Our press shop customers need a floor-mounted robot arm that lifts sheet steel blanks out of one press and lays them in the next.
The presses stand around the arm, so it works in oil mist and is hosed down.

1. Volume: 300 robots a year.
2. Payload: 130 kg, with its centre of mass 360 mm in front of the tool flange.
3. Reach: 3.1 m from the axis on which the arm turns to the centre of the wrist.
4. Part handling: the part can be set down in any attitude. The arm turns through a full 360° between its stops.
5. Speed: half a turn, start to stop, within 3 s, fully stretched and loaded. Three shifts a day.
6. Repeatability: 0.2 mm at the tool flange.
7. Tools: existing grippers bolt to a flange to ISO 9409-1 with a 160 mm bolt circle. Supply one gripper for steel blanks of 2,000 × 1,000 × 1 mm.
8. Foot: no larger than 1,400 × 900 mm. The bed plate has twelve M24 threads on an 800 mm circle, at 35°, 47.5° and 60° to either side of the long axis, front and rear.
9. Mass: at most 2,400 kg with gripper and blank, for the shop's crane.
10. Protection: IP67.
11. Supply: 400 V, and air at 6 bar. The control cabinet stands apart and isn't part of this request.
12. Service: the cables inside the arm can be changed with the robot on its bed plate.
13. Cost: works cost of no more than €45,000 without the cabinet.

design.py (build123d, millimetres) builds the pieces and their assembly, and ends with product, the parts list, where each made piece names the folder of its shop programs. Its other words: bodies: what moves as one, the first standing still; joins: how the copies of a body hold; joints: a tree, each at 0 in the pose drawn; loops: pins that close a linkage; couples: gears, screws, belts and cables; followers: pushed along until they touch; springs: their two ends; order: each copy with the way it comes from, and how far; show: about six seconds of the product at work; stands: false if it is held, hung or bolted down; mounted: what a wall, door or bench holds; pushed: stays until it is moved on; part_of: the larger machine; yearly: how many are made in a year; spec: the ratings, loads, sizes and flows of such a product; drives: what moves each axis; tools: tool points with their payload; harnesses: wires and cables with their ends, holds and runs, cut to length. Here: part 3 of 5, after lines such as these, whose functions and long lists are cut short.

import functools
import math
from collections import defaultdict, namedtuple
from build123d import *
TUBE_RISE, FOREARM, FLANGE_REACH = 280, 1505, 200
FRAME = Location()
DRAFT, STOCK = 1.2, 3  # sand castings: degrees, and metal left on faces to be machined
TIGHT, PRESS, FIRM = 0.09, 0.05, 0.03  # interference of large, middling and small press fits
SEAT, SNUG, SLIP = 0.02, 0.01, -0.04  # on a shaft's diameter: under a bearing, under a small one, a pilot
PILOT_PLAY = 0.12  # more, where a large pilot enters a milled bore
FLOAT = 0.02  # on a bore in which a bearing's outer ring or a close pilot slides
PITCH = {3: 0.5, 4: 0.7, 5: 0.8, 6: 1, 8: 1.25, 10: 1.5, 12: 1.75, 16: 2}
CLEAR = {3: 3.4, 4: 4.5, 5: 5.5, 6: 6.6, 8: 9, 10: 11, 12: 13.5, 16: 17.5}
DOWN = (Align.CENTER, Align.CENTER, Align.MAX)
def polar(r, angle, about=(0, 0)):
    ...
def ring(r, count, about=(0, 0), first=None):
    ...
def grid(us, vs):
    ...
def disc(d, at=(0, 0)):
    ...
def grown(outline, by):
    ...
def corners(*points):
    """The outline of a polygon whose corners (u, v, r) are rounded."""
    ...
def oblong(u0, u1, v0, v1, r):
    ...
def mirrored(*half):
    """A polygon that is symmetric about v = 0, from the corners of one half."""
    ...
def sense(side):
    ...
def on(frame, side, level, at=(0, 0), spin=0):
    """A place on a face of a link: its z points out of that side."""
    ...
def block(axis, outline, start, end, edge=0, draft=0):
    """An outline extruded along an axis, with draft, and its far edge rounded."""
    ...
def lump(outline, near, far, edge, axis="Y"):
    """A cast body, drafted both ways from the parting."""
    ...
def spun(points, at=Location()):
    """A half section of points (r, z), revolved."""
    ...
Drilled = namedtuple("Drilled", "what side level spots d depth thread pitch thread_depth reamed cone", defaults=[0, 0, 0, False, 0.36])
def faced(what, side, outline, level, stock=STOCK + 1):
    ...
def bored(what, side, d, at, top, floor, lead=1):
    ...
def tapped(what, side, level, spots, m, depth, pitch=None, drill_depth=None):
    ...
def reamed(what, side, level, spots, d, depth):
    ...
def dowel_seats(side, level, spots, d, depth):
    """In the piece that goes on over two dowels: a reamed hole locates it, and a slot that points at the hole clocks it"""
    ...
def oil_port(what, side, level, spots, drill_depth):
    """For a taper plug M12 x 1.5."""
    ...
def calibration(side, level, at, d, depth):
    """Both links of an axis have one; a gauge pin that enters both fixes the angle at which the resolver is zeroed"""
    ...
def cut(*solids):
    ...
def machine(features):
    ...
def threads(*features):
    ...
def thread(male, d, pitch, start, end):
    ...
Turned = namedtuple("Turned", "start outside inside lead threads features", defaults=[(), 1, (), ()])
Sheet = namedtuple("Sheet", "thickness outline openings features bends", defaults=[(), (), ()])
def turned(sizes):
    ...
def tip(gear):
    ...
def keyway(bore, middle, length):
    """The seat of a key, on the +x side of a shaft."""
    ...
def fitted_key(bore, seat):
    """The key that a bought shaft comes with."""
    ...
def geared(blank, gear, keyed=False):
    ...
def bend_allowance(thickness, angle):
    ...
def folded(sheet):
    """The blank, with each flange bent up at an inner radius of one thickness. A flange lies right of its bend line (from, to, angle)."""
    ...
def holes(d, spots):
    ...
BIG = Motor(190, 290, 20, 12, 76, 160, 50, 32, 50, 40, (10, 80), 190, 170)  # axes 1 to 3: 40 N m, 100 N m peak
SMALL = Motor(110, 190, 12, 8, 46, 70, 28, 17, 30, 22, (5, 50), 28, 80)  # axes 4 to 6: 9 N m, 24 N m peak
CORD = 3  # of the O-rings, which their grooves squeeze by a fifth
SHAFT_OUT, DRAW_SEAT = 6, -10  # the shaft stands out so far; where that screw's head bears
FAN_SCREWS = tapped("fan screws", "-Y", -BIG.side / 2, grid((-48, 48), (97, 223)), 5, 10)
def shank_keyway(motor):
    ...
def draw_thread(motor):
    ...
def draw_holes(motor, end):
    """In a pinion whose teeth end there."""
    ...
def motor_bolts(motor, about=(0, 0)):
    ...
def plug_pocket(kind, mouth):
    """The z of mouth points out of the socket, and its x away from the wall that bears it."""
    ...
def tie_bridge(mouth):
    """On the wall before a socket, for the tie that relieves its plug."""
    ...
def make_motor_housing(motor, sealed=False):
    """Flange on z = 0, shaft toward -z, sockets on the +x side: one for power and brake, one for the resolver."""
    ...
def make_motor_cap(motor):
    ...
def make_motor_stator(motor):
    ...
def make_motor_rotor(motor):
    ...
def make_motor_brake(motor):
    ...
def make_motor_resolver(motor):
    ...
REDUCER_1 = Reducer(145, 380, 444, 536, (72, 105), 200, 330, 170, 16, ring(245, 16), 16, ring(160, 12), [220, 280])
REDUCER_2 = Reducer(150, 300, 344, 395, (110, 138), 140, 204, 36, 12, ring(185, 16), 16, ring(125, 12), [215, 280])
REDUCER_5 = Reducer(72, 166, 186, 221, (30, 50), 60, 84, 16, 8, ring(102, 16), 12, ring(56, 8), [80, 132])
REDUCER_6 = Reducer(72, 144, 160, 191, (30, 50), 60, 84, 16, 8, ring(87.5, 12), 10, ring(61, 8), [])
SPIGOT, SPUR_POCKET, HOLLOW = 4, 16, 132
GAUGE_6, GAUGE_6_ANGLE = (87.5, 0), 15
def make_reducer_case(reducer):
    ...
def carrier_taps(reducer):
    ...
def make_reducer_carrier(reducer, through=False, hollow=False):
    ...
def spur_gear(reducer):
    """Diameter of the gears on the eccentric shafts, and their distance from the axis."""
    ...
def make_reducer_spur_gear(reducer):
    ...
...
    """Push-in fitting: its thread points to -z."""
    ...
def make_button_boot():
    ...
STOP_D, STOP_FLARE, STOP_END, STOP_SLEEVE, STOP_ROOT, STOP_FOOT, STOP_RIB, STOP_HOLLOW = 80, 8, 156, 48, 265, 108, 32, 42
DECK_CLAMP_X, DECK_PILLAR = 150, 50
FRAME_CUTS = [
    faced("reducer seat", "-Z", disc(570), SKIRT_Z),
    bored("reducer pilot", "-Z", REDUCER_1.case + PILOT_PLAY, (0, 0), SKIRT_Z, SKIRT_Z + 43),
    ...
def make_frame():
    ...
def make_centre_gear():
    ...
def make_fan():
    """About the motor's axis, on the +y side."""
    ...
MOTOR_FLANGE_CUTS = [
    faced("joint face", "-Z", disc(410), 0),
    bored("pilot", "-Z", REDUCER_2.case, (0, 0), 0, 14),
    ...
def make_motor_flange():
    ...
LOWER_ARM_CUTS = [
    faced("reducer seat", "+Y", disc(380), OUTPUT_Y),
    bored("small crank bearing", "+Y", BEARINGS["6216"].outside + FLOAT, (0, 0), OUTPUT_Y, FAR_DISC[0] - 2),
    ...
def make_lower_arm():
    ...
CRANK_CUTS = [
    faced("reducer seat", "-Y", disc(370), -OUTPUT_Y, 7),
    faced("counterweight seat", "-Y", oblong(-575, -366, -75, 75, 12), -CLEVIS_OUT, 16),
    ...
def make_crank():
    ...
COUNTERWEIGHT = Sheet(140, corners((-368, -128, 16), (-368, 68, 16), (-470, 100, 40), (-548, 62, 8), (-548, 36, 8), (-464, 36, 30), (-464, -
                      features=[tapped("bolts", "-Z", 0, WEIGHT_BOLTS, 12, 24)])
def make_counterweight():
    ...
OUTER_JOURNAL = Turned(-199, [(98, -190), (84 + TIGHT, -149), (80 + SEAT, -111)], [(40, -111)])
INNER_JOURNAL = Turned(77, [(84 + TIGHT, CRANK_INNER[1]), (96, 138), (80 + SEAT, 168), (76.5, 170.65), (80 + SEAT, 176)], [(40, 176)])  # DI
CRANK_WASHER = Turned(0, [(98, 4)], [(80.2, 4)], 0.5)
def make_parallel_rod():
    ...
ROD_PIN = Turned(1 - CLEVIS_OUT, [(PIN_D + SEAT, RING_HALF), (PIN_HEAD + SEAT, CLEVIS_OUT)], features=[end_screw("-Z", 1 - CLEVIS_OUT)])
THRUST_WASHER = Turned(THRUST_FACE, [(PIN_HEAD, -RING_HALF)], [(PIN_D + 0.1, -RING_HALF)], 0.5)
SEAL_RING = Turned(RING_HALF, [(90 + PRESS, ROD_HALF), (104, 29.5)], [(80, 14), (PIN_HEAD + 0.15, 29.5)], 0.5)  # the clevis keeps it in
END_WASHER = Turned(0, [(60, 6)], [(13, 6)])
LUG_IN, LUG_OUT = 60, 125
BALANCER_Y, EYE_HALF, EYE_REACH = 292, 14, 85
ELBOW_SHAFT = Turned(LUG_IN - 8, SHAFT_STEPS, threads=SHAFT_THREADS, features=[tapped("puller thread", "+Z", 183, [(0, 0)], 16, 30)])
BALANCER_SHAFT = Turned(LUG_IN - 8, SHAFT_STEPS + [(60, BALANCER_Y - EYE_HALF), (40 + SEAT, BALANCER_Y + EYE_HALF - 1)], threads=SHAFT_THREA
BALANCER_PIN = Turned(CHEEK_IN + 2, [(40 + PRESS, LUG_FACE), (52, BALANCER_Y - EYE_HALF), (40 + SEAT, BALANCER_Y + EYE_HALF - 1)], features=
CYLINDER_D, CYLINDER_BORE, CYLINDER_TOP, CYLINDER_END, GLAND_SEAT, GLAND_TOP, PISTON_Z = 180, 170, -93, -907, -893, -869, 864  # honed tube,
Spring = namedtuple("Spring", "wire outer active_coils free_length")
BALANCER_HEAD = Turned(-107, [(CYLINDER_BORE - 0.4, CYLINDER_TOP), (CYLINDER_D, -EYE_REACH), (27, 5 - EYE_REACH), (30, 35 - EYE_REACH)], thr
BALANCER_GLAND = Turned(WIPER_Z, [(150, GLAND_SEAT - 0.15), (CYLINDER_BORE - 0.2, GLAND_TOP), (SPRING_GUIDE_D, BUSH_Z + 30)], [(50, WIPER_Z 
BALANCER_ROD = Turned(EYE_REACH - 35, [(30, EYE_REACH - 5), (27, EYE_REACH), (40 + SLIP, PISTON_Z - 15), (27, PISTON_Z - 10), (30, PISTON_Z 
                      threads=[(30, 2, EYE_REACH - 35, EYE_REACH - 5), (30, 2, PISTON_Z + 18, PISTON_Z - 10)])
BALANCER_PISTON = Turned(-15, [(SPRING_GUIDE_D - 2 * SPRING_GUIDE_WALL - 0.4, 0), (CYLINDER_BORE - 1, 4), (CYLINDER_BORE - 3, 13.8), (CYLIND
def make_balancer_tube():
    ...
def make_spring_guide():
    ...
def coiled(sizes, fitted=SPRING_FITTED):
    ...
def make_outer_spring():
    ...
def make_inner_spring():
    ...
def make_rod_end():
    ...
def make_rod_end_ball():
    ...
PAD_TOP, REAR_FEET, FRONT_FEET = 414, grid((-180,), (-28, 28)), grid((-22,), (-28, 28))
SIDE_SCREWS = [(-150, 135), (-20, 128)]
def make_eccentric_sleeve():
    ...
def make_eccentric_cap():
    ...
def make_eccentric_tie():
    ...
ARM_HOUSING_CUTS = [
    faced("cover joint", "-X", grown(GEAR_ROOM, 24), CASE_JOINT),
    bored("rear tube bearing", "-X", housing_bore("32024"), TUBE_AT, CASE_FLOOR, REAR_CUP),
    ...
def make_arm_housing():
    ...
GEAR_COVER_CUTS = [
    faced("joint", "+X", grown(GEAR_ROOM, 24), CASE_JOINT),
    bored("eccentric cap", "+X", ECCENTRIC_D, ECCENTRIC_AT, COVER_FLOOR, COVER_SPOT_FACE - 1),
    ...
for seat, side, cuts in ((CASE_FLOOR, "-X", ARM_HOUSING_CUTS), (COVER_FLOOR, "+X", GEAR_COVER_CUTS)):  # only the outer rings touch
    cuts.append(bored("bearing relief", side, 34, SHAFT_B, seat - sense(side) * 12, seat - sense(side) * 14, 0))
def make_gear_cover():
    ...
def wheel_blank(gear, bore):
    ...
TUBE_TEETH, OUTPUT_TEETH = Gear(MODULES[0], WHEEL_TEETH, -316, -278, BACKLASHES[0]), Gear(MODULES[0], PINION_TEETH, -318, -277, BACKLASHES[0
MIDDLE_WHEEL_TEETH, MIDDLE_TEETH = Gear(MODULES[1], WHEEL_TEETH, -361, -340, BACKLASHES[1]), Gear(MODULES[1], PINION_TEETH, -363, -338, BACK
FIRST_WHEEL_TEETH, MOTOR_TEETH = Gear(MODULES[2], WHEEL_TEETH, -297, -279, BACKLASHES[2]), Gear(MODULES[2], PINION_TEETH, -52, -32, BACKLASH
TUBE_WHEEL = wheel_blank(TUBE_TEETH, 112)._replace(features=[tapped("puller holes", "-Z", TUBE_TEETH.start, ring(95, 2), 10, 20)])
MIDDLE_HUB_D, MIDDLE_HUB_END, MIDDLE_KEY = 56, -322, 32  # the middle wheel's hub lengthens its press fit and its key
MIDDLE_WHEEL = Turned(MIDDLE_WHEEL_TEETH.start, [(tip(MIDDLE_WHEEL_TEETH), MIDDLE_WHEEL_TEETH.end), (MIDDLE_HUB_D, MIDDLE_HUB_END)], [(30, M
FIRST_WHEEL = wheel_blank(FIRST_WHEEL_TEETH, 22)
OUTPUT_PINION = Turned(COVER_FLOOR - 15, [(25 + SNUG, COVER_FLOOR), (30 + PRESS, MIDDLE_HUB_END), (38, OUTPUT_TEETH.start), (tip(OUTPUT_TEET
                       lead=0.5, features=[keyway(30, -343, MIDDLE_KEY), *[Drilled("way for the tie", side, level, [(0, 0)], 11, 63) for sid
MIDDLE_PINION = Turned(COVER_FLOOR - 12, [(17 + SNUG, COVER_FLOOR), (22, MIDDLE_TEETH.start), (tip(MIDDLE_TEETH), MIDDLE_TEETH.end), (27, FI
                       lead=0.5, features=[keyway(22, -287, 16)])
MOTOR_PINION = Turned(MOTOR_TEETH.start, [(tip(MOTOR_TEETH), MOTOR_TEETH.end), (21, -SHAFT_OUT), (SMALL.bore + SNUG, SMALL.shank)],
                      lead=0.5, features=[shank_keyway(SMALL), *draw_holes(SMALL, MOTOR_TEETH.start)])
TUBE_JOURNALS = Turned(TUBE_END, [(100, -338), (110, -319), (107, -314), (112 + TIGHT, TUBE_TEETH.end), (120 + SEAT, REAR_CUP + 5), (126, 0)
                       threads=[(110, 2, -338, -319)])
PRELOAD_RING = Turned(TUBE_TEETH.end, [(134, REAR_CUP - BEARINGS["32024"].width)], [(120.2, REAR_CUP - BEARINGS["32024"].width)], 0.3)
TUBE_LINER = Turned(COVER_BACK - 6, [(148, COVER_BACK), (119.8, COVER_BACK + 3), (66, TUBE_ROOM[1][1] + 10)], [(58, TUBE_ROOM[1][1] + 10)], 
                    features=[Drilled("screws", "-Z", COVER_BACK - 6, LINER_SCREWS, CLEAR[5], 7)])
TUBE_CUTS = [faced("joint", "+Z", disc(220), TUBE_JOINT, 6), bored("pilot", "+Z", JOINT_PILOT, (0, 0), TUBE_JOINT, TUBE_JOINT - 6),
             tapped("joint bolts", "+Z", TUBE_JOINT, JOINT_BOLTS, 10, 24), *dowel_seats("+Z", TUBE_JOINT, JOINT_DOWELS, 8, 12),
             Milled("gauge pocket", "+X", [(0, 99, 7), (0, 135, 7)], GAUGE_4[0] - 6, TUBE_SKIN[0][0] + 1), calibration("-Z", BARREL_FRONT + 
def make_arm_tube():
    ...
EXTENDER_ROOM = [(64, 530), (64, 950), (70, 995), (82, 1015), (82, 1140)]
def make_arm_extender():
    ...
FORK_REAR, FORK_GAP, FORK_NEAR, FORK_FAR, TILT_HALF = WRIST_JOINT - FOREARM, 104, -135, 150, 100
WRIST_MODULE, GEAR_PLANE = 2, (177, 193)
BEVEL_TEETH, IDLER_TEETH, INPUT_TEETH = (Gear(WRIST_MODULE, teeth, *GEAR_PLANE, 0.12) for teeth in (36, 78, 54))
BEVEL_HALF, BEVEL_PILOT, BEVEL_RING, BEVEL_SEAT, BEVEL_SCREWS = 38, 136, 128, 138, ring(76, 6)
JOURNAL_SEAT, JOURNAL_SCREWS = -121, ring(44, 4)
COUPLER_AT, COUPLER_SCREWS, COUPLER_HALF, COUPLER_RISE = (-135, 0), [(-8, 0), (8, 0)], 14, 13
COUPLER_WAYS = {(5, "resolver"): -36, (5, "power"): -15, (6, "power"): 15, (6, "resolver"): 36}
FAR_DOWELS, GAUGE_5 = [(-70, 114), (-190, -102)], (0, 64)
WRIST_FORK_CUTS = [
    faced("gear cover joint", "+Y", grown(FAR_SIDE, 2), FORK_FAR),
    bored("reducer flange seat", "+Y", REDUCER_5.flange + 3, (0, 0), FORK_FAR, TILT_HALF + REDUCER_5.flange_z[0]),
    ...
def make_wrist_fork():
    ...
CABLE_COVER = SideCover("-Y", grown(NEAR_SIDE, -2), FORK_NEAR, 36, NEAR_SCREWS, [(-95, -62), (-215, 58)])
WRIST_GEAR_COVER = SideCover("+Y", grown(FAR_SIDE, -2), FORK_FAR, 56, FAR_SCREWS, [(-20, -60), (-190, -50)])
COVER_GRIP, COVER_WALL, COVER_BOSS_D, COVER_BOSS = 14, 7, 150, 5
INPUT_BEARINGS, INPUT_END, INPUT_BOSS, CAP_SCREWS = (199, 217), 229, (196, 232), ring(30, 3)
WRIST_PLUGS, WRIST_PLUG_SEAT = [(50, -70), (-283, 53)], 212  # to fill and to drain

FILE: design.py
GEAR_SIDE_CUTS = [faced("cap seat", "+Y", disc(88), INPUT_BOSS[1]),
                  bored("input bearings", "+Y", housing_bore("6203"), (0, 0), INPUT_BOSS[1], INPUT_BEARINGS[0]),
                  bored("shaft way", "+Y", 34, (0, 0), INPUT_BEARINGS[0], INPUT_BOSS[0] - 1, 0),
                  tapped("cap screws", "+Y", INPUT_BOSS[1], CAP_SCREWS, 5, 11),
                  *dowel_seats("-Y", FORK_FAR, FAR_DOWELS, 8, 12),
                  oil_port("oil plugs", "+Y", WRIST_PLUG_SEAT, WRIST_PLUGS, 15)]
BEARING_CAP = Turned(INPUT_END + 0.2, [(39.9, INPUT_BOSS[1]), (74, INPUT_BOSS[1] + 6)], lead=0.5,
                     features=[bored("recess", "-Z", 33, (0, 0), INPUT_END, INPUT_BOSS[1] + 2, 0), Drilled("screws", "-Z", INPUT_BOSS[1], CAP_SCREWS, CLEAR[5], 7)])


def side_cover_cuts(cover):
    s, inward = sense(cover.side), "+Y" if cover.side == "-Y" else "-Y"
    return [faced("joint", inward, grown(cover.outline, 4), cover.joint),
            *[bored("screw seat", cover.side, 12, at, cover.joint + s * cover.depth, cover.joint + s * COVER_GRIP, 0) for at in cover.screws],
            Drilled("screws", inward, cover.joint, cover.screws, CLEAR[6], COVER_GRIP + 1),
            tapped("tooling holes, later plugged", cover.side, cover.joint + s * cover.depth, cover.tooling, 8, COVER_WALL + 3), *GEAR_SIDE_CUTS * (cover is WRIST_GEAR_COVER)]


def side_cover_body(cover):
    s = sense(cover.side)
    back = cover.joint + s * cover.depth
    with BuildPart() as body:
        add(block("Y", cover.outline, cover.joint - s * STOCK, back, 22, 3))
        if cover is WRIST_GEAR_COVER:
            add([block("Y", disc(84), back - 4, INPUT_BOSS[1] + STOCK, 0, 5), *[block("Y", disc(28, at), back - 4, WRIST_PLUG_SEAT, 2, 5) for at in WRIST_PLUGS]])
        else:  # a low boss, under which the leads of motor 6 turn into the journal
            add(block("Y", disc(COVER_BOSS_D), back + 1, back - COVER_BOSS, 4, 40))
    return body.part


def side_cover_cores(cover):
    s = sense(cover.side)
    ceiling = cover.joint + s * (cover.depth - COVER_WALL)
    with BuildPart() as room:
        add([block("Y", grown(cover.outline, -20), cover.joint - s * STOCK, level, 8, 2) for level in (ceiling, cover.joint - s * 30)])
        if cover is WRIST_GEAR_COVER:
            cut(block("Y", disc(84), ceiling + 3, INPUT_BOSS[0], 2, 5))
        else:
            add(block("Y", disc(COVER_BOSS_D - 6), ceiling + 1, ceiling - COVER_BOSS, 0, 40))
    return [room.part]


def side_cover(cover):
    with BuildPart() as piece:
        add(side_cover_body(cover))
        cut(*side_cover_cores(cover))
        machine(side_cover_cuts(cover))
    return piece.part


BEVEL_PINION, INPUT_WHEEL = wheel_blank(BEVEL_TEETH, 20), wheel_blank(INPUT_TEETH, 20)
# The idler's bearing lies between a shoulder and a lock ring, in the gear (DIN 472) and on the stub (DIN 471)
IDLER_BEARING = (178, 192)
IDLER = Turned(175, [(60, GEAR_PLANE[0]), (tip(IDLER_TEETH), GEAR_PLANE[1]), (60, 197)], [(41, IDLER_BEARING[0]), (housing_bore("6204"), IDLER_BEARING[1]), (49.5, IDLER_BEARING[1] + 1.85), (47.2, 197)], 0.5)
IDLER_STUB = Turned(120, [(24 + PRESS, FORK_FAR), (34, 174), (26, IDLER_BEARING[0]), (20 + SNUG, IDLER_BEARING[1]), (19, IDLER_BEARING[1] + 1.3), (19.9, 196)], lead=0.5)
JOURNAL_LINER = Turned(JOURNAL_SEAT - 10, [(56, JOURNAL_SEAT - 7), (48 + TIGHT, 18 - TILT_HALF)], [(42, 18 - TILT_HALF)], 1.2)  # keeps the leads off the steel
# Reducer 5 alone locates the tilt housing. The bearing's inner ring slides on this g6 seat, 1 clear of the shoulder; an O-ring seals the fit and keeps the ring from creeping
JOURNAL_D, JOURNAL_RING = BEARINGS["6012"].bore, 10 - TILT_HALF
WRIST_JOURNAL = Turned(JOURNAL_SEAT - 7, [(104, JOURNAL_SEAT), (70 + SLIP, -TILT_HALF - 1), (JOURNAL_D - FLOAT, JOURNAL_RING - 2), (JOURNAL_D - 1.6 * CORD, JOURNAL_RING + 2), (JOURNAL_D - FLOAT, 18 - TILT_HALF)],
                       [(48, 18 - TILT_HALF)], features=[Drilled("screws", "-Z", JOURNAL_SEAT - 7, JOURNAL_SCREWS, CLEAR[6], 8)])
BEVEL_TAPS = tapped("motor bolts", "-X", -BEVEL_HALF, motor_bolts(SMALL), 8, 16)


def make_bevel_case():
    """Its z is y in the wrist; motor 5 sits on its -x face."""
    with BuildPart() as case:
        add(block("Z", oblong(-BEVEL_HALF, BEVEL_HALF, -55, 55, 2), -55, 100))
        pilot = [(BEVEL_PILOT + SLIP, BEVEL_RING - 2), (BEVEL_PILOT - 1.6 * CORD, BEVEL_RING + 2), (BEVEL_PILOT + SLIP, BEVEL_SEAT)]
        add(turned(Turned(95, [*pilot, (167, BEVEL_SEAT + 10), (50, 174)], features=[Drilled("screws", "+Z", BEVEL_SEAT + 10, BEVEL_SCREWS, CLEAR[6], 10)])))
        cut(block("X", disc(SMALL.pilot), -BEVEL_HALF, 32), block("Z", disc(64), 0, 31.1), block("Z", disc(25.1), 0, 180))
        machine([BEVEL_TAPS])
    return case.part


def make_wrist_coupler():
    """Four sockets at each end."""
    with BuildPart() as coupler:
        add([block("Z", oblong(-COUPLER_HALF, COUPLER_HALF, -47, 47, 2), 0, 22), block("Z", oblong(0, COUPLER_HALF + 31, -42, 42, 2), 0, COUPLER_RISE - 10)])
        for (_, kind), y in COUPLER_WAYS.items():
            rear, front = (Plane((s * COUPLER_HALF, y, COUPLER_RISE), (0, 0, 1), (s, 0, 0)).location for s in (-1, 1))
            cut(plug_pocket(kind, rear), plug_pocket(kind, front))
            add(tie_bridge(front))
        cut(*[block("Z", hole, 0, 22) for hole in holes(CLEAR[4], COUPLER_SCREWS)])
    return coupler.part


def shaft_key():
    return fitted_key(20, keyway(20, sum(GEAR_PLANE) / 2, 14))


def make_bevel_output():
    with BuildPart() as shaft:
        add([spun([(0, 17), (16, 17), (30, 31), (0, 31)]), shaft_key()])
        add(turned(Turned(30, [(25, GEAR_PLANE[0]), (20 + SEAT, GEAR_PLANE[1]), (19, GEAR_PLANE[1] + 1.3), (19.9, 197)], lead=0.3)))
    return shaft.part


def make_bevel_input():
    r = (SMALL.bore + SNUG) / 2
    with BuildPart() as gear:
        add(spun([(0, 17 - BEVEL_HALF), (16, 17 - BEVEL_HALF), (30, 31 - BEVEL_HALF), (30, -SHAFT_OUT), (r, -SHAFT_OUT), (r, SMALL.shank), (0, SMALL.shank)]))
        add(fitted_key(SMALL.bore, shank_keyway(SMALL)))
        machine(draw_holes(SMALL, 17 - BEVEL_HALF))
    return gear.part


def make_reducer_5_input():
    start = TILT_HALF + REDUCER_5.length - SPUR_POCKET + 0.1
    with BuildPart() as shaft:
        add([turned(Turned(start, [(REDUCER_5.pinion, 173), (26, GEAR_PLANE[0]), (20 + SEAT, GEAR_PLANE[1]), (17 + SNUG, INPUT_END), (16.2, INPUT_END + 1.1), (16.9, INPUT_BOSS[1])], lead=0.5)), shaft_key()])
    return shaft.part


TILT_FRONT, MOTOR_6_SEAT, OUTPUT_6 = 88, 84, 176
PLATE_DOWELS = [polar(88, angle) for angle in (30, 180)]
TILT_HOUSING_CUTS = [
    faced("reducer seat", "+Y", disc(164), TILT_HALF),
    bored("reducer pilot", "+Y", REDUCER_5.spigot, (0, 0), TILT_HALF, TILT_HALF - SPIGOT - 1),
    tapped("reducer bolts", "+Y", TILT_HALF, REDUCER_5.bolts, 12, 26),
    faced("bearing boss", "-Y", disc(164), -TILT_HALF),
    bored("bearing seat", "-Y", housing_bore("6012"), (0, 0), -TILT_HALF, 18 - TILT_HALF),
    bored("cable way", "-Y", 86, (0, 0), 18 - TILT_HALF, -56, 0),
    calibration("-Y", -TILT_HALF, GAUGE_5, 6, 10),
    faced("front joint", "+X", disc(204), TILT_FRONT),
    bored("pilot", "+X", 160, (0, 0), TILT_FRONT, MOTOR_6_SEAT - 1),
    tapped("reducer bolts", "+X", TILT_FRONT, REDUCER_6.case_bolts, 8, 15),
    *dowel_seats("+X", TILT_FRONT, PLATE_DOWELS, 6, 10),
]


def tilt_housing_body():
    with BuildPart() as body:
        add([lump(oblong(-124, 70, -71, 71, 32), -88, 72, 22), lump(disc(152), -TILT_HALF - STOCK, TILT_HALF + STOCK, 4)])
        add(spun([(0, 25), (68, 25), (92, 58), (96, 66), (96, TILT_FRONT + STOCK), (0, TILT_FRONT + STOCK)], on(FRAME, "+X", 0, spin=90)))
    return body.part


def tilt_housing_cores():
    with BuildPart() as room:  # for motor 6 and its plug
        add([block("X", oblong(-59, 59, -59, 59, 20), 100, -112, 5), block("X", oblong(-76, -40, -21, 21, 6), 100, -40), block("X", disc(210), TILT_FRONT + STOCK, 190)])
    return [room.part]


def make_tilt_housing():
    with BuildPart() as housing:
        add(tilt_housing_body())
        cut(*tilt_housing_cores())
        machine(TILT_HOUSING_CUTS)
    return housing.part


PLATE_FRONT, PLATE_R, PLATE_PLUG_AT = OUTPUT_6 - REDUCER_6.flange_z[1], 96, (0, 97)
MOTOR_PLATE = Turned(MOTOR_6_SEAT, [(160 + SLIP - PILOT_PLAY, TILT_FRONT), (2 * PLATE_R, PLATE_FRONT)], [(SMALL.pilot, 103), (REDUCER_6.case, PLATE_FRONT)], features=[
    Drilled("reducer bolts", "+Z", PLATE_FRONT, REDUCER_6.case_bolts, CLEAR[8], 39), tapped("motor bolts", "-Z", MOTOR_6_SEAT, motor_bolts(SMALL), 8, 11),
    *[oil_port("oil plugs", side, sense(side) * PLATE_R, [PLATE_PLUG_AT], 63) for side in ("+Y", "-Y")],
    reamed("dowels", "-Z", TILT_FRONT, PLATE_DOWELS, 6, 10), calibration("+Z", PLATE_FRONT, GAUGE_6, 6, 12)])
# ISO 9409-1-160-11-M12: recess 100 H7, dowel hole 12 H7
TOOL_HOLES, TOOL_RECESS, FLANGE_SCREW_SEAT = ring(80, 12, first=0), 100, -12
FLANGE_BACK, FLANGE_GAUGE = OUTPUT_6 - FLANGE_REACH, polar(GAUGE_6[0], -90 - GAUGE_6_ANGLE)
TOOL_FLANGE = Turned(FLANGE_BACK, [(200, 0)], [(REDUCER_6.spigot, -8), (TOOL_RECESS, 0)], features=[
    *[bored("screw seat", "+Z", 17.5, at, 0, FLANGE_SCREW_SEAT, 0) for at in REDUCER_6.bolts],
    Drilled("carrier screws", "-Z", FLANGE_BACK, REDUCER_6.bolts, CLEAR[10], 1 - FLANGE_BACK),
    tapped("tool bolts", "+Z", 0, TOOL_HOLES[1:], 12, 18), reamed("dowel", "+Z", 0, TOOL_HOLES[:1], 12, 15), calibration("+Z", 0, FLANGE_GAUGE, 6, 1 - FLANGE_BACK)])

# ---------------------------------------------------------------- dress pack, in the arm's frame
TRAY_Z, BOX_REAR, BOX_FRONT, BOX_Y, BOX_WIDE, BOX_TOP, BOX_DEEP = 467, -212, 268, -50, 120, 635, 158
# The conduit is clamped to a carriage. The wrist draws it out through the guide, from the loop in the box, and a spring round it takes it back
HOSE_Z, CARRIAGE_X, HOSE_GUIDE_X, HOSE_STROKE, CARRIAGE_HALF, CARRIAGE_TOP = TRAY_Z + CLAMPS["Hose guide"].rise, 336, 975, 480, 28, 20
SLIDE_SCREWS = grid((45, 260, 475), (0,))
RETURN_SPRING, RETURN_FITTED = Spring(3.2, 54, 25, 770), HOSE_GUIDE_X - CARRIAGE_X - 24  # 50 N, and 210 N drawn out; the taut conduit guides it
LOOP_Y, LOOP_Z, BOX_SCREW_Z, BOX_SCREWS = -100, 497, 505, (-90, 100)
RAIL_SCREWS, VALVE_AT, VALVE_SCREWS = grid((150,), (-28, 28)), (215, -100), grid((-30, 30), (-57, 57))

def flat(thickness, outer, beyond=None):
    """On the blank of a 90 degree flange whose outside stands at outer: its bend line, or the place that comes to lie beyond over the underside."""
    line = outer - 2 * thickness + bend_allowance(thickness, 90) / 2
    return line if beyond is None else line + bend_allowance(thickness, 90) / 2 + beyond - 2 * thickness


def tray_sheet():
    outer, rear, front = BOX_WIDE + 3, BOX_REAR + 4, 300
    line, low, high, screw = flat(3, outer), flat(3, outer, 22), flat(3, outer, 66), flat(3, outer, BOX_SCREW_Z - TRAY_Z)
    bolts = shifted(REAR_FEET + FRONT_FEET, (0, -BOX_Y))
    return Sheet(3, mirrored((front, low, 3), (120, high, 30), (-130, high, 30), (rear, low, 3)),
                 holes(CLEAR[8], bolts) + holes(CLEAR[6], shifted(RAIL_SCREWS, (0, -BOX_Y))) + holes(CLEAR[4], grid(BOX_SCREWS, (-screw, screw))),
                 [tapped("valve screws", "+Z", 3, shifted(VALVE_SCREWS, (VALVE_AT[0], VALVE_AT[1] - BOX_Y)), 3, 5)], [((front, line), (rear, line), 90), ((rear, -line), (front, -line), 90)])


def box_sheet():
    """Upside down, about its middle; both ends have a notch for the hoses."""
    half = (BOX_FRONT - BOX_REAR) / 2
    u, v, end, side = half - 4.5, BOX_WIDE - 4.5, flat(2, half, BOX_DEEP), flat(2, BOX_WIDE, BOX_DEEP)
    front, rear = BOX_Y, BOX_Y - LOOP_Y
    outline = corners((u, -v, 0.4), (end, -v, 2), (end, front - 26, 2), (end - 75, front - 26, 22), (end - 75, front + 26, 22), (end, front + 26, 2), (end, v, 2), (u, v, 0.4), (u, side, 2), (-u, side, 2), (-u, v, 0.4),
                      (-end, v, 2), (-end, rear + 45, 2), (40 - end, rear + 45, 12), (40 - end, rear - 20, 12), (-end, rear - 20, 2), (-end, -v, 2), (-u, -v, 0.4), (-u, -side, 2), (u, -side, 2))
    a, b = flat(2, half), flat(2, BOX_WIDE)
    nuts = [(x - BOX_REAR - half, s * flat(2, BOX_WIDE, BOX_TOP - BOX_SCREW_Z)) for x, s in grid(BOX_SCREWS, (-1, 1))]
    return Sheet(2, outline, holes(CLINCH_HOLE[4], nuts), [],
                 [((a, -v), (a, v), 90), ((-a, v), (-a, -v), 90), ((u, b), (-u, b), 90), ((-u, -b), (u, -b), 90)])


DRESS_TRAY, DRESS_BOX = tray_sheet(), box_sheet()
RAIL_ENDS, RAIL_HALF, RAIL_DEEP, RAIL_UNDER, RAIL_NUTS = (-200, 995), 46, 30, TRAY_Z - 3, {6: [(HOSE_GUIDE_X, y) for y, _ in clamp_screws(CLAMPS["Hose guide"]).spots], 4: shifted(SLIDE_SCREWS, (CARRIAGE_X, 0))}
HOSE_RAIL = Sheet(3, oblong(*RAIL_ENDS, -flat(3, RAIL_HALF, RAIL_DEEP), flat(3, RAIL_HALF, RAIL_DEEP), 3),
                  holes(CLEAR[8], REAR_FEET + FRONT_FEET) + holes(CLEAR[6], RAIL_SCREWS) + [disc(CLINCH_HOLE[m], at) for m, spots in RAIL_NUTS.items() for at in spots], [],
                  [((RAIL_ENDS[s > 0], s * flat(3, RAIL_HALF)), (RAIL_ENDS[s < 0], s * flat(3, RAIL_HALF)), 90) for s in (1, -1)])
FOOT_BLOCK = (-40, 170, -40, 40)
TRAY_FOOT_CUTS = [Drilled("screws", "+Z", RAIL_UNDER, FRONT_FEET, CLEAR[8], RAIL_UNDER - PAD_TOP + 1), tapped("rail screws", "+Z", RAIL_UNDER, RAIL_SCREWS, 6, 17)]
SIDE_Y, JUNCTION_AT, JUNCTION_SCREWS, FILTER_AT, FILTER_SCREWS = -165, (-405, 92), [(-22, 0), (22, 0)], (180, 112), [(-18, 2), (18, -2)]
SIDE_BRACKET = Sheet(6, corners((-440, 58, 6), (-330, 62, 20), (-160, 102, 60), (60, 106, 60), (212, 94, 6), (216, 124, 6), (60, 152, 60), (-170, 170, 60), (-348, 200, 8), (-368, 128, 10), (-440, 122, 6)),
                     holes(CLEAR[8], SIDE_SCREWS) + holes(CLEAR[6], shifted(JUNCTION_SCREWS, JUNCTION_AT) + shifted(FILTER_SCREWS, FILTER_AT)))
JUNCTION_TAPS, FILTER_TAPS = tapped("screws", "-Y", 0, JUNCTION_SCREWS, 6, 14), tapped("screws", "-Y", 0, FILTER_SCREWS, 6, 14)


def make_tray_foot():
    with BuildPart() as foot:
        add(block("Z", oblong(*FOOT_BLOCK, 0), PAD_TOP, RAIL_UNDER))
        machine(TRAY_FOOT_CUTS)
    return foot.part


def slide_section(play=0):
    return corners(*[(s * (u + play), v, 0) for s in (1, -1) for u, v in ((6, 0), (6, 6 - play), (10, 6 - play), (10, 12 + play))[::s]])


def make_slide_rail():
    """About its carriage, which stands at the rear stop."""
    with BuildPart() as rail:
        add(block("X", slide_section(), -CARRIAGE_HALF, CARRIAGE_HALF + HOSE_STROKE))
        add([block("X", oblong(-12, 12, 0, 18, 1), x, x + 6) for x in (-CARRIAGE_HALF - 6, CARRIAGE_HALF + HOSE_STROKE)])
        cut(*[block("Z", disc(d, at), floor, 12) for d, floor in ((CLEAR[4], 0), (8, 7)) for at in SLIDE_SCREWS])
    return rail.part


CARRIAGE_TAPS = tapped("clamp screws", "+Z", CARRIAGE_TOP, grid((0,), (-28, 28)), 6, 12)


def make_slide_carriage():
    with BuildPart() as carriage:
        add(block("X", oblong(-36, 36, 2, CARRIAGE_TOP, 2), -CARRIAGE_HALF, CARRIAGE_HALF))
        cut(block("X", slide_section(0.05), -CARRIAGE_HALF, CARRIAGE_HALF))
        machine([CARRIAGE_TAPS])
    return carriage.part


def make_return_spring():
    return coiled(RETURN_SPRING, RETURN_FITTED)


def make_junction_box():
    with BuildPart() as box:
        add(block("Y", oblong(-42, 42, -34, 40, 8), 0, 56, 4))
        machine([JUNCTION_TAPS])
    return box.part


def make_air_filter():
    with BuildPart() as unit:
        add([block("Y", oblong(-32, 32, -28, 14, 6), 0, 44, 3), spun([(0, 0), (17, 0), (17, 78), (9, 86), (9, 120), (0, 120)], Pos(15, 22, -12) * Rot(0, 118, 0))])
        machine([FILTER_TAPS])
    return unit.part


def make_valve_terminal():
    with BuildPart() as valves:
        add([block("Z", oblong(-42, 42, -63, 63, 4), 0, 5), block("Z", oblong(-42, 42, -51, 51, 4), 5, 85)])
        add([block("Z", oblong(-36, 36, y - 15, y + 15, 3), 85, 115, 2) for y in (-33, 0, 33)])
        cut(*[block("Z", hole, 0, 5) for hole in holes(CLEAR[3], VALVE_SCREWS)])
    return valves.part


# ---------------------------------------------------------------- suction frame, below the flange face
BLOCK_TOP, BLOCK_UNDER, BOOM_TOP, BOOM_UNDER, BAR_UNDER, CUP_HEIGHT = -92, -204, -330, -370, -390, 28
BOOM_HALF, BOOM_WIDE, BOOM_WALL, BAR_HALF, BAR_WIDE = 950, 80, 8, 400, 30
ADAPTER_BOLTS, BLOCK_BOLTS, POSTS = ring(80, 6), ring(44, 4, first=0), grid((-42, 42), (-24, 24))
BARS, BAR_BOLTS, CUPS, G_QUARTER = (-880, -330, 330, 880), [(0, -26), (0, 26)], [(0, -370), (0, 370)], (13.16, 1.337)
EJECTOR_X, EJECTOR_SCREWS = 235, grid((-48, 48), (-22, 22))
SPARS, SPAR_D, SPAR_WALL, SPAR_FOOT, SPAR_BEND, SPAR_RISE, SPAR_LEG = (-720, 420), 25, 3, 150, 100, 35, 300
SPAR_TIP = Pos(SPAR_FOOT, 0, SPAR_BEND) * Rot(0, 90 - SPAR_RISE, 0) * Pos(SPAR_BEND, 0, SPAR_LEG)
SPAR_CLAMPS = [x + along for x in SPARS for along in (30, 110)]
SPAR_SCREWS = grid(SPAR_CLAMPS, (-CLAMPS["Spar clamp"].half, CLAMPS["Spar clamp"].half))
BLOCK_PLAN, HANDLE_Z = oblong(-65, 65, -55, 55, 0), -185
STAY_Z, STAY_REACH, STAY_SCREWS = -190, EJECTOR_X - BLOCK_PLAN[1][0], grid((-22, 22), (20,))  # the stay takes the conduit's pull off the ejector
CONDUIT_STAY = Sheet(3, oblong(-flat(3, STAY_REACH, 32), 42, -40, 40, 8), [disc(62.5), *holes(CLEAR[6], [(-flat(3, STAY_REACH, z), y) for y, z in STAY_SCREWS])], [],
                     [((-flat(3, STAY_REACH), 40), (-flat(3, STAY_REACH), -40), 90)])
TOOL_ADAPTER = Turned(BLOCK_TOP, [(120, -74), (70, -15), (190, 0), (TOOL_RECESS - PILOT_PLAY, 6)], [(40, 6)], features=[
    Drilled("flange bolts", "+Z", 0, ADAPTER_BOLTS, CLEAR[12], 16), reamed("dowel", "+Z", 0, TOOL_HOLES[:1], 12, 16), tapped("block bolts", "-Z", BLOCK_TOP, BLOCK_BOLTS, 10, 21),
    Drilled("way for the gauge pin", "+Z", 0, [(FLANGE_GAUGE[0], -FLANGE_GAUGE[1])], CLEAR[6], 16)])
COUPLING_BLOCK_CUTS = [Drilled("adapter bolts", "+Z", BLOCK_TOP, BLOCK_BOLTS, CLEAR[10], BLOCK_TOP - BLOCK_UNDER + 1), tapped("post bolts", "-Z", BLOCK_UNDER, POSTS, 10, 28),
                       tapped("handle", "-X", BLOCK_PLAN[0][0], [(0, HANDLE_Z)], 8, 10), tapped("stay screws", "+X", BLOCK_PLAN[1][0], shifted(STAY_SCREWS, (0, STAY_Z)), 6, 11)]
POST = Turned(BOOM_TOP, [(22, BLOCK_UNDER)], [(11, BLOCK_UNDER)], 0)
BOOM_CUTS = [Drilled("post bolts", "+Z", BOOM_TOP, POSTS, CLEAR[10], 42),
             Drilled("bar bolts", "+Z", BOOM_TOP, [at for x in BARS for at in shifted(BAR_BOLTS, (x, 0))], CLEAR[8], 42),
             tapped("ejector and spar screws", "+Z", BOOM_TOP, shifted(EJECTOR_SCREWS, (EJECTOR_X, 0)) + SPAR_SCREWS, 6, BOOM_WALL + 4)]
CROSS_BAR_CUTS = [tapped("boom bolts", "+Z", BOOM_UNDER, BAR_BOLTS, 8, 23), tapped("G1/4 ports", "+Z", BOOM_UNDER, CUPS, G_QUARTER[0], 23, G_QUARTER[1])]
BLANK = (2000, 1000, 1)


def make_coupling_block():
    with BuildPart() as coupling:
        add(block("Z", BLOCK_PLAN, BLOCK_UNDER, BLOCK_TOP))
        machine(COUPLING_BLOCK_CUTS)
    return coupling.part


def make_boom():
    with BuildPart() as boom:
        with BuildSketch(Plane.YZ):
            with Locations((0, (BOOM_TOP + BOOM_UNDER) / 2)):
                RectangleRounded(BOOM_WIDE, BOOM_TOP - BOOM_UNDER, BOOM_WALL)
                Rectangle(BOOM_WIDE - 2 * BOOM_WALL, BOOM_TOP - BOOM_UNDER - 2 * BOOM_WALL, mode=Mode.SUBTRACT)
        extrude(amount=BOOM_HALF, both=True)
        machine(BOOM_CUTS)
    return boom.part


def make_cross_bar():
    with BuildPart() as bar:
        add(block("Z", oblong(-BAR_WIDE / 2, BAR_WIDE / 2, -BAR_HALF, BAR_HALF, 0), BAR_UNDER, BOOM_UNDER))
        machine(CROSS_BAR_CUTS)
    return bar.part


def make_tooling_spar():
    with BuildPart() as spar:
        with BuildLine(Plane.XZ):
            foot = Line((0, 0), (SPAR_FOOT, 0))
            bend = JernArc(foot @ 1, foot % 1, SPAR_BEND, SPAR_RISE)
            PolarLine(bend @ 1, SPAR_LEG, direction=bend % 1)
        with BuildSketch(Plane.YZ):
            Circle(SPAR_D / 2)
            Circle(SPAR_D / 2 - SPAR_WALL, mode=Mode.SUBTRACT)
        sweep()
    return spar.part


def make_spar_ball():
    with BuildPart() as end:
        add(turned(Turned(-25, [(SPAR_D - 2 * SPAR_WALL + PRESS, 0), (SPAR_D, 4), (14, 16)])))
        with Locations((0, 0, 26)):
            Sphere(16)
    return end.part


def make_handle():
    return turned(Turned(-9, [(8, 0), (40, 14), (28, 90)]))


def make_ejector():
    with BuildPart() as unit:
        add([block("Z", oblong(-56, 56, -32, 32, 4), 0, 6), block("Z", oblong(-38, 38, -32, 32, 6), 6, 100, 4), turned(Turned(90, [(44, 115), (62, 185), (52, 210)], lead=3))])
        cut(*[block("Z", hole, 0, 6) for hole in holes(CLEAR[6], EJECTOR_SCREWS)])
    return unit.part


def make_suction_cup():
    with BuildPart() as cup:
        add(spun([(3, 9.5), (G_QUARTER[0] / 2, 9.5), (G_QUARTER[0] / 2, 0), (10, 0), (10, -15), (24, -18), (40, -26), (40, -CUP_HEIGHT), (36, -CUP_HEIGHT), (20, -22), (3, -21.5)]))
        add([block("Z", oblong(12, 28, -1.5, 1.5, 0), -CUP_HEIGHT, -21).moved(Rot(0, 0, 45 * k)) for k in range(8)])  # ribs, which press through the oil
    return cup.part


def make_blank():
    with BuildPart() as blank:
        Box(*BLANK, align=DOWN)
    return blank.part


# ---------------------------------------------------------------- bill of materials
ORANGE, GREY, PALE, DARK = "#c4431b paint", "#8b918f paint", "#dfe5e6 paint", "#2c3138 paint"
IRON, LIGHT_ALLOY, ALUMINIUM = "ductile iron", "aluminium A356", "aluminium 6061-T6"
ALLOY_STEEL, GEAR_STEEL, C45 = "alloy steel 42CrMo4", "case-hardening steel 16MnCr5", "steel C45"
STRUCTURAL, MILD, SHEET = "structural steel S355", "mild steel S235", "steel DC01"
PIECES, MAKERS = {}, {}


def made(name, maker, material, finish, features=(), listed=(), **more):
    MAKERS[name] = maker
    PIECES[name] = {"folder": name.lower().replace(" ", "_"), "material": material, "finish": finish, "threads": threads(*features) + [thread(True, *t) for t in listed], **more}


def bought(name, maker, sold_as, **more):
    MAKERS[name], PIECES[name] = maker, {"bought": sold_as, **more}


def unit(name, maker, sold_as, kg, finish="ground steel", material="steel", **more):
    bought(name, maker, sold_as, material=material, finish=finish, grams=round(1000 * kg, 1), **more)


def make_cable_sleeve():
    return turned(CABLE_SLEEVE)


def make_guide_sleeve():
    return turned(GUIDE_SLEEVE)


def make_outer_journal():
    return turned(OUTER_JOURNAL)


def make_inner_journal():
    return turned(INNER_JOURNAL)


def make_crank_washer():
    return turned(CRANK_WASHER)


def make_rod_pin():
    return turned(ROD_PIN)


def make_thrust_washer():
    return turned(THRUST_WASHER)


def make_seal_ring():
    return turned(SEAL_RING)


def make_end_washer():
    return turned(END_WASHER)


def make_elbow_shaft():
    return turned(ELBOW_SHAFT)


def make_balancer_shaft():
    return turned(BALANCER_SHAFT)


def make_balancer_pin():
    return turned(BALANCER_PIN)


def make_balancer_head():
    return turned(BALANCER_HEAD)


def make_balancer_gland():
    return turned(BALANCER_GLAND)


def make_balancer_rod():
    return turned(BALANCER_ROD)


def make_balancer_piston():
    return turned(BALANCER_PISTON)


def make_idler_stub():
    return turned(IDLER_STUB)


def make_wrist_journal():
    return turned(WRIST_JOURNAL)


def make_motor_plate():
    return turned(MOTOR_PLATE)


def make_tool_flange():
    return turned(TOOL_FLANGE)


def make_tool_adapter():
    return turned(TOOL_ADAPTER)


def make_post():
    return turned(POST)


def make_stop_pin():
    return turned(STOP_PIN)


def make_preload_ring():
    return turned(PRELOAD_RING)


def make_bearing_cap():
    return turned(BEARING_CAP)


def make_journal_liner():
    return turned(JOURNAL_LINER)


def make_conduit_stay():
    return folded(CONDUIT_STAY)


def make_base_lid():
    return folded(BASE_LID)


def make_bottom_cover():
    return folded(BOTTOM_COVER)


def make_connector_plate():
    return folded(CONNECTOR_PLATE)


def make_lid_gasket():
    return folded(LID_GASKET)


def make_bottom_gasket():
    return folded(BOTTOM_GASKET)


def make_panel_gasket():
    return folded(PANEL_GASKET)


def make_dress_tray():
    return folded(DRESS_TRAY)


def make_dress_box():
    return folded(DRESS_BOX)


def make_tube_liner():
    return turned(TUBE_LINER)


def make_hose_rail():
    return folded(HOSE_RAIL)


def make_side_bracket():
    return folded(SIDE_BRACKET)


def make_tube_wheel():
    return geared(TUBE_WHEEL, TUBE_TEETH, keyed=True)


def make_middle_wheel():
    return geared(MIDDLE_WHEEL, MIDDLE_WHEEL_TEETH, keyed=True)


def make_first_wheel():
    return geared(FIRST_WHEEL, FIRST_WHEEL_TEETH, keyed=True)


def make_output_pinion():
    return geared(OUTPUT_PINION, OUTPUT_TEETH)


def make_middle_pinion():
    return geared(MIDDLE_PINION, MIDDLE_TEETH)


def make_motor_pinion():
    return geared(MOTOR_PINION, MOTOR_TEETH)


def make_bevel_pinion():
    return geared(BEVEL_PINION, BEVEL_TEETH, keyed=True)


def make_idler():
    return geared(IDLER, IDLER_TEETH)


def make_input_wheel():
    return geared(INPUT_WHEEL, INPUT_TEETH, keyed=True)


def make_wrist_cable_cover():
    return side_cover(CABLE_COVER)


def make_wrist_gear_cover():
    return side_cover(WRIST_GEAR_COVER)


def make_measuring_board():
    return bare_board(MEASURING_BOARD)


def make_brake_release_board():
    return bare_board(BRAKE_BOARD)


made("Base", make_base, IRON, ORANGE, BASE_CUTS)
made("Frame", make_frame, IRON, ORANGE, FRAME_CUTS)
made("Motor flange", make_motor_flange, IRON, ORANGE, MOTOR_FLANGE_CUTS)
made("Lower arm", make_lower_arm, IRON, ORANGE, LOWER_ARM_CUTS)
made("Crank", make_crank, IRON, ORANGE, CRANK_CUTS)
made("Counterweight", make_counterweight, MILD, ORANGE, COUNTERWEIGHT.features)
made("Parallel rod", make_parallel_rod, IRON, ORANGE)
made("Arm housing", make_arm_housing, IRON, ORANGE, ARM_HOUSING_CUTS)
made("Gear cover", make_gear_cover, LIGHT_ALLOY, ORANGE, GEAR_COVER_CUTS)
made("Arm tube", make_arm_tube, IRON, ORANGE, TUBE_CUTS, TUBE_JOURNALS.threads)
made("Arm extender", make_arm_extender, IRON, ORANGE)
made("Wrist fork", make_wrist_fork, IRON, ORANGE, WRIST_FORK_CUTS)
made("Wrist cable cover", make_wrist_cable_cover, LIGHT_ALLOY, ORANGE, side_cover_cuts(CABLE_COVER))
made("Wrist gear cover", make_wrist_gear_cover, LIGHT_ALLOY, ORANGE, side_cover_cuts(WRIST_GEAR_COVER))
made("Tilt housing", make_tilt_housing, IRON, ORANGE, TILT_HOUSING_CUTS)
made("Balancer tube", make_balancer_tube, STRUCTURAL, ORANGE)
made("Outer spring", make_outer_spring, "spring steel", "blackened steel")
made("Inner spring", make_inner_spring, "spring steel", "blackened steel")
made("Measuring board", make_measuring_board, "FR4", "green plastic")
made("Brake release board", make_brake_release_board, "FR4", "green plastic")
made("Tray foot", make_tray_foot, ALUMINIUM, DARK)
made("Coupling block", make_coupling_block, ALUMINIUM, DARK, COUPLING_BLOCK_CUTS)
made("Boom", make_boom, "aluminium 6063-T6", "aluminium", BOOM_CUTS)
made("Cross bar", make_cross_bar, ALUMINIUM, "aluminium", CROSS_BAR_CUTS)
made("Tooling spar", make_tooling_spar, STRUCTURAL, "zinc steel")
made("Cable sleeve", make_cable_sleeve, C45, "steel", CABLE_SLEEVE.features, CABLE_SLEEVE.threads)
made("Guide sleeve", make_guide_sleeve, C45, "zinc steel", GUIDE_SLEEVE.features, GUIDE_SLEEVE.threads)
made("Outer journal", make_outer_journal, ALLOY_STEEL, "steel", OUTER_JOURNAL.features, OUTER_JOURNAL.threads)
made("Inner journal", make_inner_journal, ALLOY_STEEL, "steel", INNER_JOURNAL.features, INNER_JOURNAL.threads)
made("Crank washer", make_crank_washer, C45, "steel", CRANK_WASHER.features, CRANK_WASHER.threads)
made("Rod pin", make_rod_pin, ALLOY_STEEL, "blackened steel", ROD_PIN.features, ROD_PIN.threads)
made("Thrust washer", make_thrust_washer, C45, "blackened steel", THRUST_WASHER.features, THRUST_WASHER.threads)
made("Seal ring", make_seal_ring, "acetal (POM)", "black plastic", SEAL_RING.features, SEAL_RING.threads)
made("End washer", make_end_washer, C45, "blackened steel", END_WASHER.features, END_WASHER.threads)
made("Elbow shaft", make_elbow_shaft, ALLOY_STEEL, "blackened steel", ELBOW_SHAFT.features, ELBOW_SHAFT.threads)
made("Balancer shaft", make_balancer_shaft, ALLOY_STEEL, "blackened steel", BALANCER_SHAFT.features, BALANCER_SHAFT.threads)
made("Balancer pin", make_balancer_pin, ALLOY_STEEL, "blackened steel", BALANCER_PIN.features, BALANCER_PIN.threads)
made("Balancer head", make_balancer_head, STRUCTURAL, ORANGE, BALANCER_HEAD.features, BALANCER_HEAD.threads)
made("Balancer gland", make_balancer_gland, STRUCTURAL, ORANGE, BALANCER_GLAND.features, BALANCER_GLAND.threads)
made("Balancer rod", make_balancer_rod, ALLOY_STEEL, "chrome", BALANCER_ROD.features, BALANCER_ROD.threads)
made("Balancer piston", make_balancer_piston, STRUCTURAL, "steel", BALANCER_PISTON.features, BALANCER_PISTON.threads)
made("Idler stub", make_idler_stub, ALLOY_STEEL, "steel", IDLER_STUB.features, IDLER_STUB.threads)
made("Wrist journal", make_wrist_journal, C45, "steel", WRIST_JOURNAL.features, WRIST_JOURNAL.threads)
made("Motor plate", make_motor_plate, C45, "blackened steel", MOTOR_PLATE.features, MOTOR_PLATE.threads)
made("Tool flange", make_tool_flange, ALLOY_STEEL, "blackened steel", TOOL_FLANGE.features, TOOL_FLANGE.threads)
made("Tool adapter", make_tool_adapter, ALUMINIUM, DARK, TOOL_ADAPTER.features, TOOL_ADAPTER.threads)
made("Post", make_post, ALUMINIUM, "aluminium", POST.features, POST.threads)
made("Base lid", make_base_lid, SHEET, ORANGE)
made("Bottom cover", make_bottom_cover, SHEET, "zinc steel")
made("Connector plate", make_connector_plate, MILD, "zinc steel")
made("Lid gasket", make_lid_gasket, "rubber NBR", "black rubber")
made("Bottom gasket", make_bottom_gasket, "rubber NBR", "black rubber")
made("Panel gasket", make_panel_gasket, "rubber NBR", "black rubber")
made("Dress tray", make_dress_tray, SHEET, GREY)
made("Dress box", make_dress_box, SHEET, PALE)
made("Tube liner", make_tube_liner, "acetal (POM)", "black plastic")
made("Eccentric cap", make_eccentric_cap, C45, "blackened steel")
made("Hose rail", make_hose_rail, STRUCTURAL, GREY)
made("Side bracket", make_side_bracket, STRUCTURAL, "#4d565c paint")
made("Tube wheel", make_tube_wheel, GEAR_STEEL, "steel", TUBE_WHEEL.features)
made("Middle wheel", make_middle_wheel, GEAR_STEEL, "steel")
made("First wheel", make_first_wheel, GEAR_STEEL, "steel")
made("Output pinion", make_output_pinion, GEAR_STEEL, "steel")
made("Middle pinion", make_middle_pinion, GEAR_STEEL, "steel")
made("Motor pinion", make_motor_pinion, GEAR_STEEL, "steel")
made("Bevel pinion", make_bevel_pinion, GEAR_STEEL, "steel")
made("Idler", make_idler, GEAR_STEEL, "steel")
made("Input wheel", make_input_wheel, GEAR_STEEL, "steel")
made("Stop pin", make_stop_pin, ALLOY_STEEL, "blackened steel")
made("Eccentric sleeve", make_eccentric_sleeve, C45, "steel")
made("Preload ring", make_preload_ring, C45, "steel")
made("Spring guide", make_spring_guide, STRUCTURAL, "steel")
made("Bearing cap", make_bearing_cap, ALUMINIUM, ORANGE)
made("Journal liner", make_journal_liner, "acetal (POM)", "black plastic")
made("Return spring", make_return_spring, "spring steel", "blackened steel")
made("Conduit stay", make_conduit_stay, SHEET, DARK)
made("Eccentric tie", make_eccentric_tie, C45, "steel")

part = functools.partial
SERVO = "AC servomotor 400 V {} N m {} A {} rpm, IP67, with shaft seal, resolver, thermistor and 24 V brake"

for size, motor, sold_as, kg in (("Main", BIG, SERVO.format(40, 27, 4100), 34), ("Wrist", SMALL, SERVO.format(9, 6, 3700) + "; inside the wrist with open sockets", 7.5)):
    unit(f"{size} motor housing", part(make_motor_housing, motor), sold_as, 0.22 * kg, ORANGE, "aluminium", threads=threads(FAN_SCREWS) * (motor is BIG))
    unit(f"{size} motor cap", part(make_motor_cap, motor), sold_as, 0.05 * kg, ORANGE, "aluminium")
    unit(f"{size} motor stator", part(make_motor_stator, motor), sold_as, 0.38 * kg, "copper")
    unit(f"{size} motor rotor", part(make_motor_rotor, motor), sold_as, 0.24 * kg, threads=threads(draw_thread(motor)))
    unit(f"{size} motor brake", part(make_motor_brake, motor), sold_as, 0.1 * kg, "blackened steel")
    unit(f"{size} motor resolver", part(make_motor_resolver, motor), sold_as, 0.01 * kg, "brass")
MAKERS["Sealed motor housing"], PIECES["Sealed motor housing"] = part(make_motor_housing, SMALL, sealed=True), dict(PIECES["Wrist motor housing"])
REDUCERS = {"Axis 1": (REDUCER_1, "hollow cycloidal reducer 175:1, 4900 N m, with centre gear and main bearings", 136, {"hollow": True}),
            "Shoulder": (REDUCER_2, "cycloidal reducer 185:1, 7000 N m, with main bearings", 102, {"through": True}),
            "Axis 5": (REDUCER_5, "cycloidal reducer 121:1, 1225 N m, with main bearings", 13.9, {"through": True}),
            "Axis 6": (REDUCER_6, "cycloidal reducer 81:1, 784 N m, with main bearings", 9.5, {})}
for size, (reducer, sold_as, kg, kind) in REDUCERS.items():
    unit(f"{size} reducer case", part(make_reducer_case, reducer), sold_as, 0.35 * kg, ORANGE if size == "Axis 1" else "blackened steel")
    unit(f"{size} reducer carrier", part(make_reducer_carrier, reducer, **kind), sold_as, 0.64 * kg, threads=[] if "through" in kind else threads(carrier_taps(reducer)))
    unit(f"{size} reducer spur gear", part(make_reducer_spur_gear, reducer), sold_as, 7e-5 * spur_gear(reducer)[0] ** 2)
BEVEL_BOX = "spiral bevel gearbox 1:1, 40 N m, flanged cartridge"
unit("Centre gear", make_centre_gear, REDUCERS["Axis 1"][1], 18)
unit("Axis 1 input pinion", part(make_input_pinion, BIG, 88, 49, 26, 42), REDUCERS["Axis 1"][1], 1.2)
unit("Shoulder input pinion", part(make_input_pinion, BIG, 84, REDUCER_2.pinion, 16, 38), REDUCERS["Shoulder"][1], 0.9)
unit("Axis 5 input shaft", make_reducer_5_input, REDUCERS["Axis 5"][1], 0.08)
unit("Axis 6 input pinion", part(make_input_pinion, SMALL, 34, REDUCER_6.pinion, 14, 20), REDUCERS["Axis 6"][1], 0.06)
unit("Bevel case", make_bevel_case, BEVEL_BOX, 6.5, "aluminium", "aluminium", threads=threads(BEVEL_TAPS))
unit("Bevel input gear", make_bevel_input, BEVEL_BOX, 0.2)
unit("Bevel output shaft", make_bevel_output, BEVEL_BOX, 0.8)
# These are greased for life; the others run in oil or behind seals. They have wide clearance and one sliding ring, so that they don't fight the reducers' own
SEALED = {"6316": "-2RS C4", "6216": "-2RS C4", "6012": "-2RS C3"}
for number, (kind, bore, outside, width) in BEARINGS.items():
    outer_share = 0.7 if kind == "cylindrical roller" else 0.5  # of the bearing's mass; an NJ's rollers stay in its outer ring
    for half, maker, share in (("outer", make_outer_ring, outer_share), ("inner", make_inner_ring, 1 - outer_share)):
        unit(f"Bearing {number} {half} ring", part(maker, number), f"{kind} bearing {number}{SEALED.get(number, '')}, {bore} x {outside} x {width}",
             4.2e-6 * share * (outside ** 2 - bore ** 2) * width, material="bearing steel 100Cr6")
# Seals, caps, dowels and the bush have their maker's oversize, and gaskets are nipped by their screws; all are drawn at nominal size
for name, sizes in {"Axis 1 seal": (SLEEVE_D, 160, 12), "Elbow seal": (70, 90, 10), "Balancer shaft seal": (60, 125, 8), "Front tube seal": (170, 200, 12), "Rear tube seal": (100, 120, 12)}.items():
    unit(name, part(make_shaft_seal, *sizes), "rotary shaft seal {} x {} x {}, type A, nbr".format(*sizes), sizes[1] / 1400, "black rubber", "rubber")
unit("Rod wiper", part(make_shaft_seal, 40, 50, 7), "rod wiper 40 x 50 x 7, steel-cased, nbr", 0.015, "black rubber", "rubber")
for name, d in {"Large crank cap": 170 + FLOAT, "Small crank cap": 140 + FLOAT, "Elbow cap": 125}.items():
    unit(name, part(make_end_cap, d), f"rubber-covered sealing end cap VK {d:.0f} x 8", d / 900, ORANGE, "rubber")
for name, (d, outside, width, kg) in {"KM14": (70, 92, 12, 0.23), "KM22": (110, 145, 19, 0.97)}.items():
    unit(f"Lock nut {name}", part(make_lock_nut, d, outside, width), f"self-locking shaft nut {name}, M{d}x2", kg, threads=[thread(False, d, 2, 0, width)])
for sizes in ((12, 8, 32), (8, 7, MIDDLE_KEY), (6, 6, 16), (5, 5, SMALL.key)):
    unit(f"Key {sizes[0]}", part(make_key, *sizes), "parallel key DIN 6885 A {} x {} x {}".format(*sizes), 7e-6 * math.prod(sizes))
for name, clamp in CLAMPS.items():
    sold_as = f"split {'tube' if name == 'Spar clamp' else 'cable'} clamp DIN 3015, {clamp.bore} mm, with {'sliding' if name == 'Hose guide' else 'rubber'} insert"
    unit(name, part(make_clamp, name), sold_as, 0.2, "aluminium" if name == "Spar clamp" else "blackened steel", "aluminium", threads=threads(clamp_screws(clamp)))
for name, d, bore, rim, count in (("Base gland", PORT_D, 25, PORT_D + 10, 47), ("Wrist gland", 2 * EXTENDER_ROOM[0][0], 9.5, 2 * EXTENDER_ROOM[0][0] - 3, 14)):
    unit(name, part(make_cable_gland, d, bore, rim), f"split compression cable gland for a {d} mm bore, nbr multi-hole insert for {count} cores and cables, IP68", d * d / 14000, "black rubber", "rubber")
for name, sizes in {"Tray spacer": (8.4, 20, RAIL_UNDER - PAD_TOP), "Bracket spacer": (8.4, 20, -SIDE_Y - LUG_OUT), "Shaft spacer": (17.1, 24, 6)}.items():
    unit(name, part(make_sleeve, *sizes), "spacer sleeve {} x {} x {}".format(*sizes), sizes[2] / 500, "zinc steel")
ROD_END = "rod end 40 mm with spherical plain bearing, female M30x2"
unit("Rod end", make_rod_end, ROD_END, 1.0, "zinc steel", threads=[thread(False, 30, 2, EYE_REACH, EYE_REACH - 39)])
unit("Rod end ball", make_rod_end_ball, ROD_END, 0.2)
unit("Gland bush", part(make_sleeve, 40.05, 44, 30), "wrapped bush 40 x 44 x 30, PTFE-lined", 0.06, "bronze", "phosphor bronze")
unit("Guide band", part(make_circlip, CYLINDER_BORE - 3, CYLINDER_BORE - 0.1, 9.7), "piston guide band 170 x 167 x 9.7, PTFE and bronze, split", 0.024, "bronze", "PTFE", flexible=True)
for name, (seat, d, sizes) in {"Crank lock ring": ("shaft", 80, (76.5, 91, 2.5)), "Elbow lock ring": ("shaft", 70, (67, 80, 2.5)), "Gear lock ring": ("shaft", 20, (19, 24.2, 1.2)),
                               "Input lock ring": ("shaft", 17, (16.2, 21, 1)), "Idler lock ring": ("bore", 47, (41, 49.5, 1.75)), "Gland lock ring": ("bore", 170, (151, 175, 4))}.items():
    unit(name, part(make_circlip, *sizes), f"{seat} circlip DIN {471 if seat == 'shaft' else 472} {d} x {sizes[2]}", 5e-6 * (sizes[1] ** 2 - sizes[0] ** 2) * sizes[2], "blackened steel", "spring steel")
unit("Stop sleeve", part(make_sleeve, STOP_D - 2, 110, STOP_SLEEVE), "polyurethane buffer sleeve 78 x 110 x 48", 0.27, "black rubber", "rubber")
SLIDE = "linear slide, dry-running, 480 mm stroke, with end stops"
unit("Slide rail", make_slide_rail, SLIDE, 0.3, "aluminium", "aluminium")
unit("Slide carriage", make_slide_carriage, SLIDE, 0.16, "aluminium", "aluminium", threads=threads(CARRIAGE_TAPS))
unit("Ear buffer", part(turned, Turned(-28, [(10, 0), (50, 30)], lead=2)), "polyurethane buffer 50 x 30, stud M10", 0.1, "#d8b020 plastic", "rubber", threads=[thread(True, 10, 1.5, 0, -28)])
unit("Oil plug", part(make_screw_plug, Turned(-14, [(20, 0), (25, 4)], lead=0.5), 10), "screw plug DIN908 M20x1.5, steel, hexagon socket 10", 0.042, "zinc steel", threads=[thread(True, 20, 1.5, 0, -14)])
unit("Fan", make_fan, "motor cooling fan 24 V 12 W, IP67, in its cowl", 0.9, "black plastic", "PA6-GF30")
for name, (m, across_flats, length), kg, metal in (("Standoff", (3, 5.5, STANDOFF), 0.003, "brass"), ("Clamp pillar", (6, 13, DECK_PILLAR), 0.055, "steel")):
    unit(name, part(make_standoff, m, across_flats, length), f"hexagon standoff M{m} x {length}, male and female", kg, metal, metal,
         threads=[thread(True, m, PITCH[m], 0, 2 - 2 * m), thread(False, m, PITCH[m], length, length - 3 * m + 2)])
unit("Power socket", make_power_socket, "heavy-duty bulkhead connector 24B, modular, 12 poles of 40 A, 19 of 16 A and earth, 500 V, IP67", 0.55, "aluminium", "aluminium")
unit("Round socket", make_round_socket, "M23 flange socket, 12 poles, IP67", 0.07, "nickel", "brass")
unit("Air inlet", part(make_fitting, 16, 16, 8), "bulkhead push-in fitting M16x1 for 8 mm hose", 0.03, "nickel", "brass", threads=[thread(True, 16, 1, 0, -16)])
unit("Cup fitting", part(make_fitting, G_QUARTER[0], 8, 6), "push-in fitting G1/4 for 6 mm hose", 0.02, "nickel", "brass", threads=[thread(True, *G_QUARTER, 0, -8)])
unit("Button boot", make_button_boot, "sealed button plunger with guard collar, 16 mm", 0.003, "black rubber", "rubber")
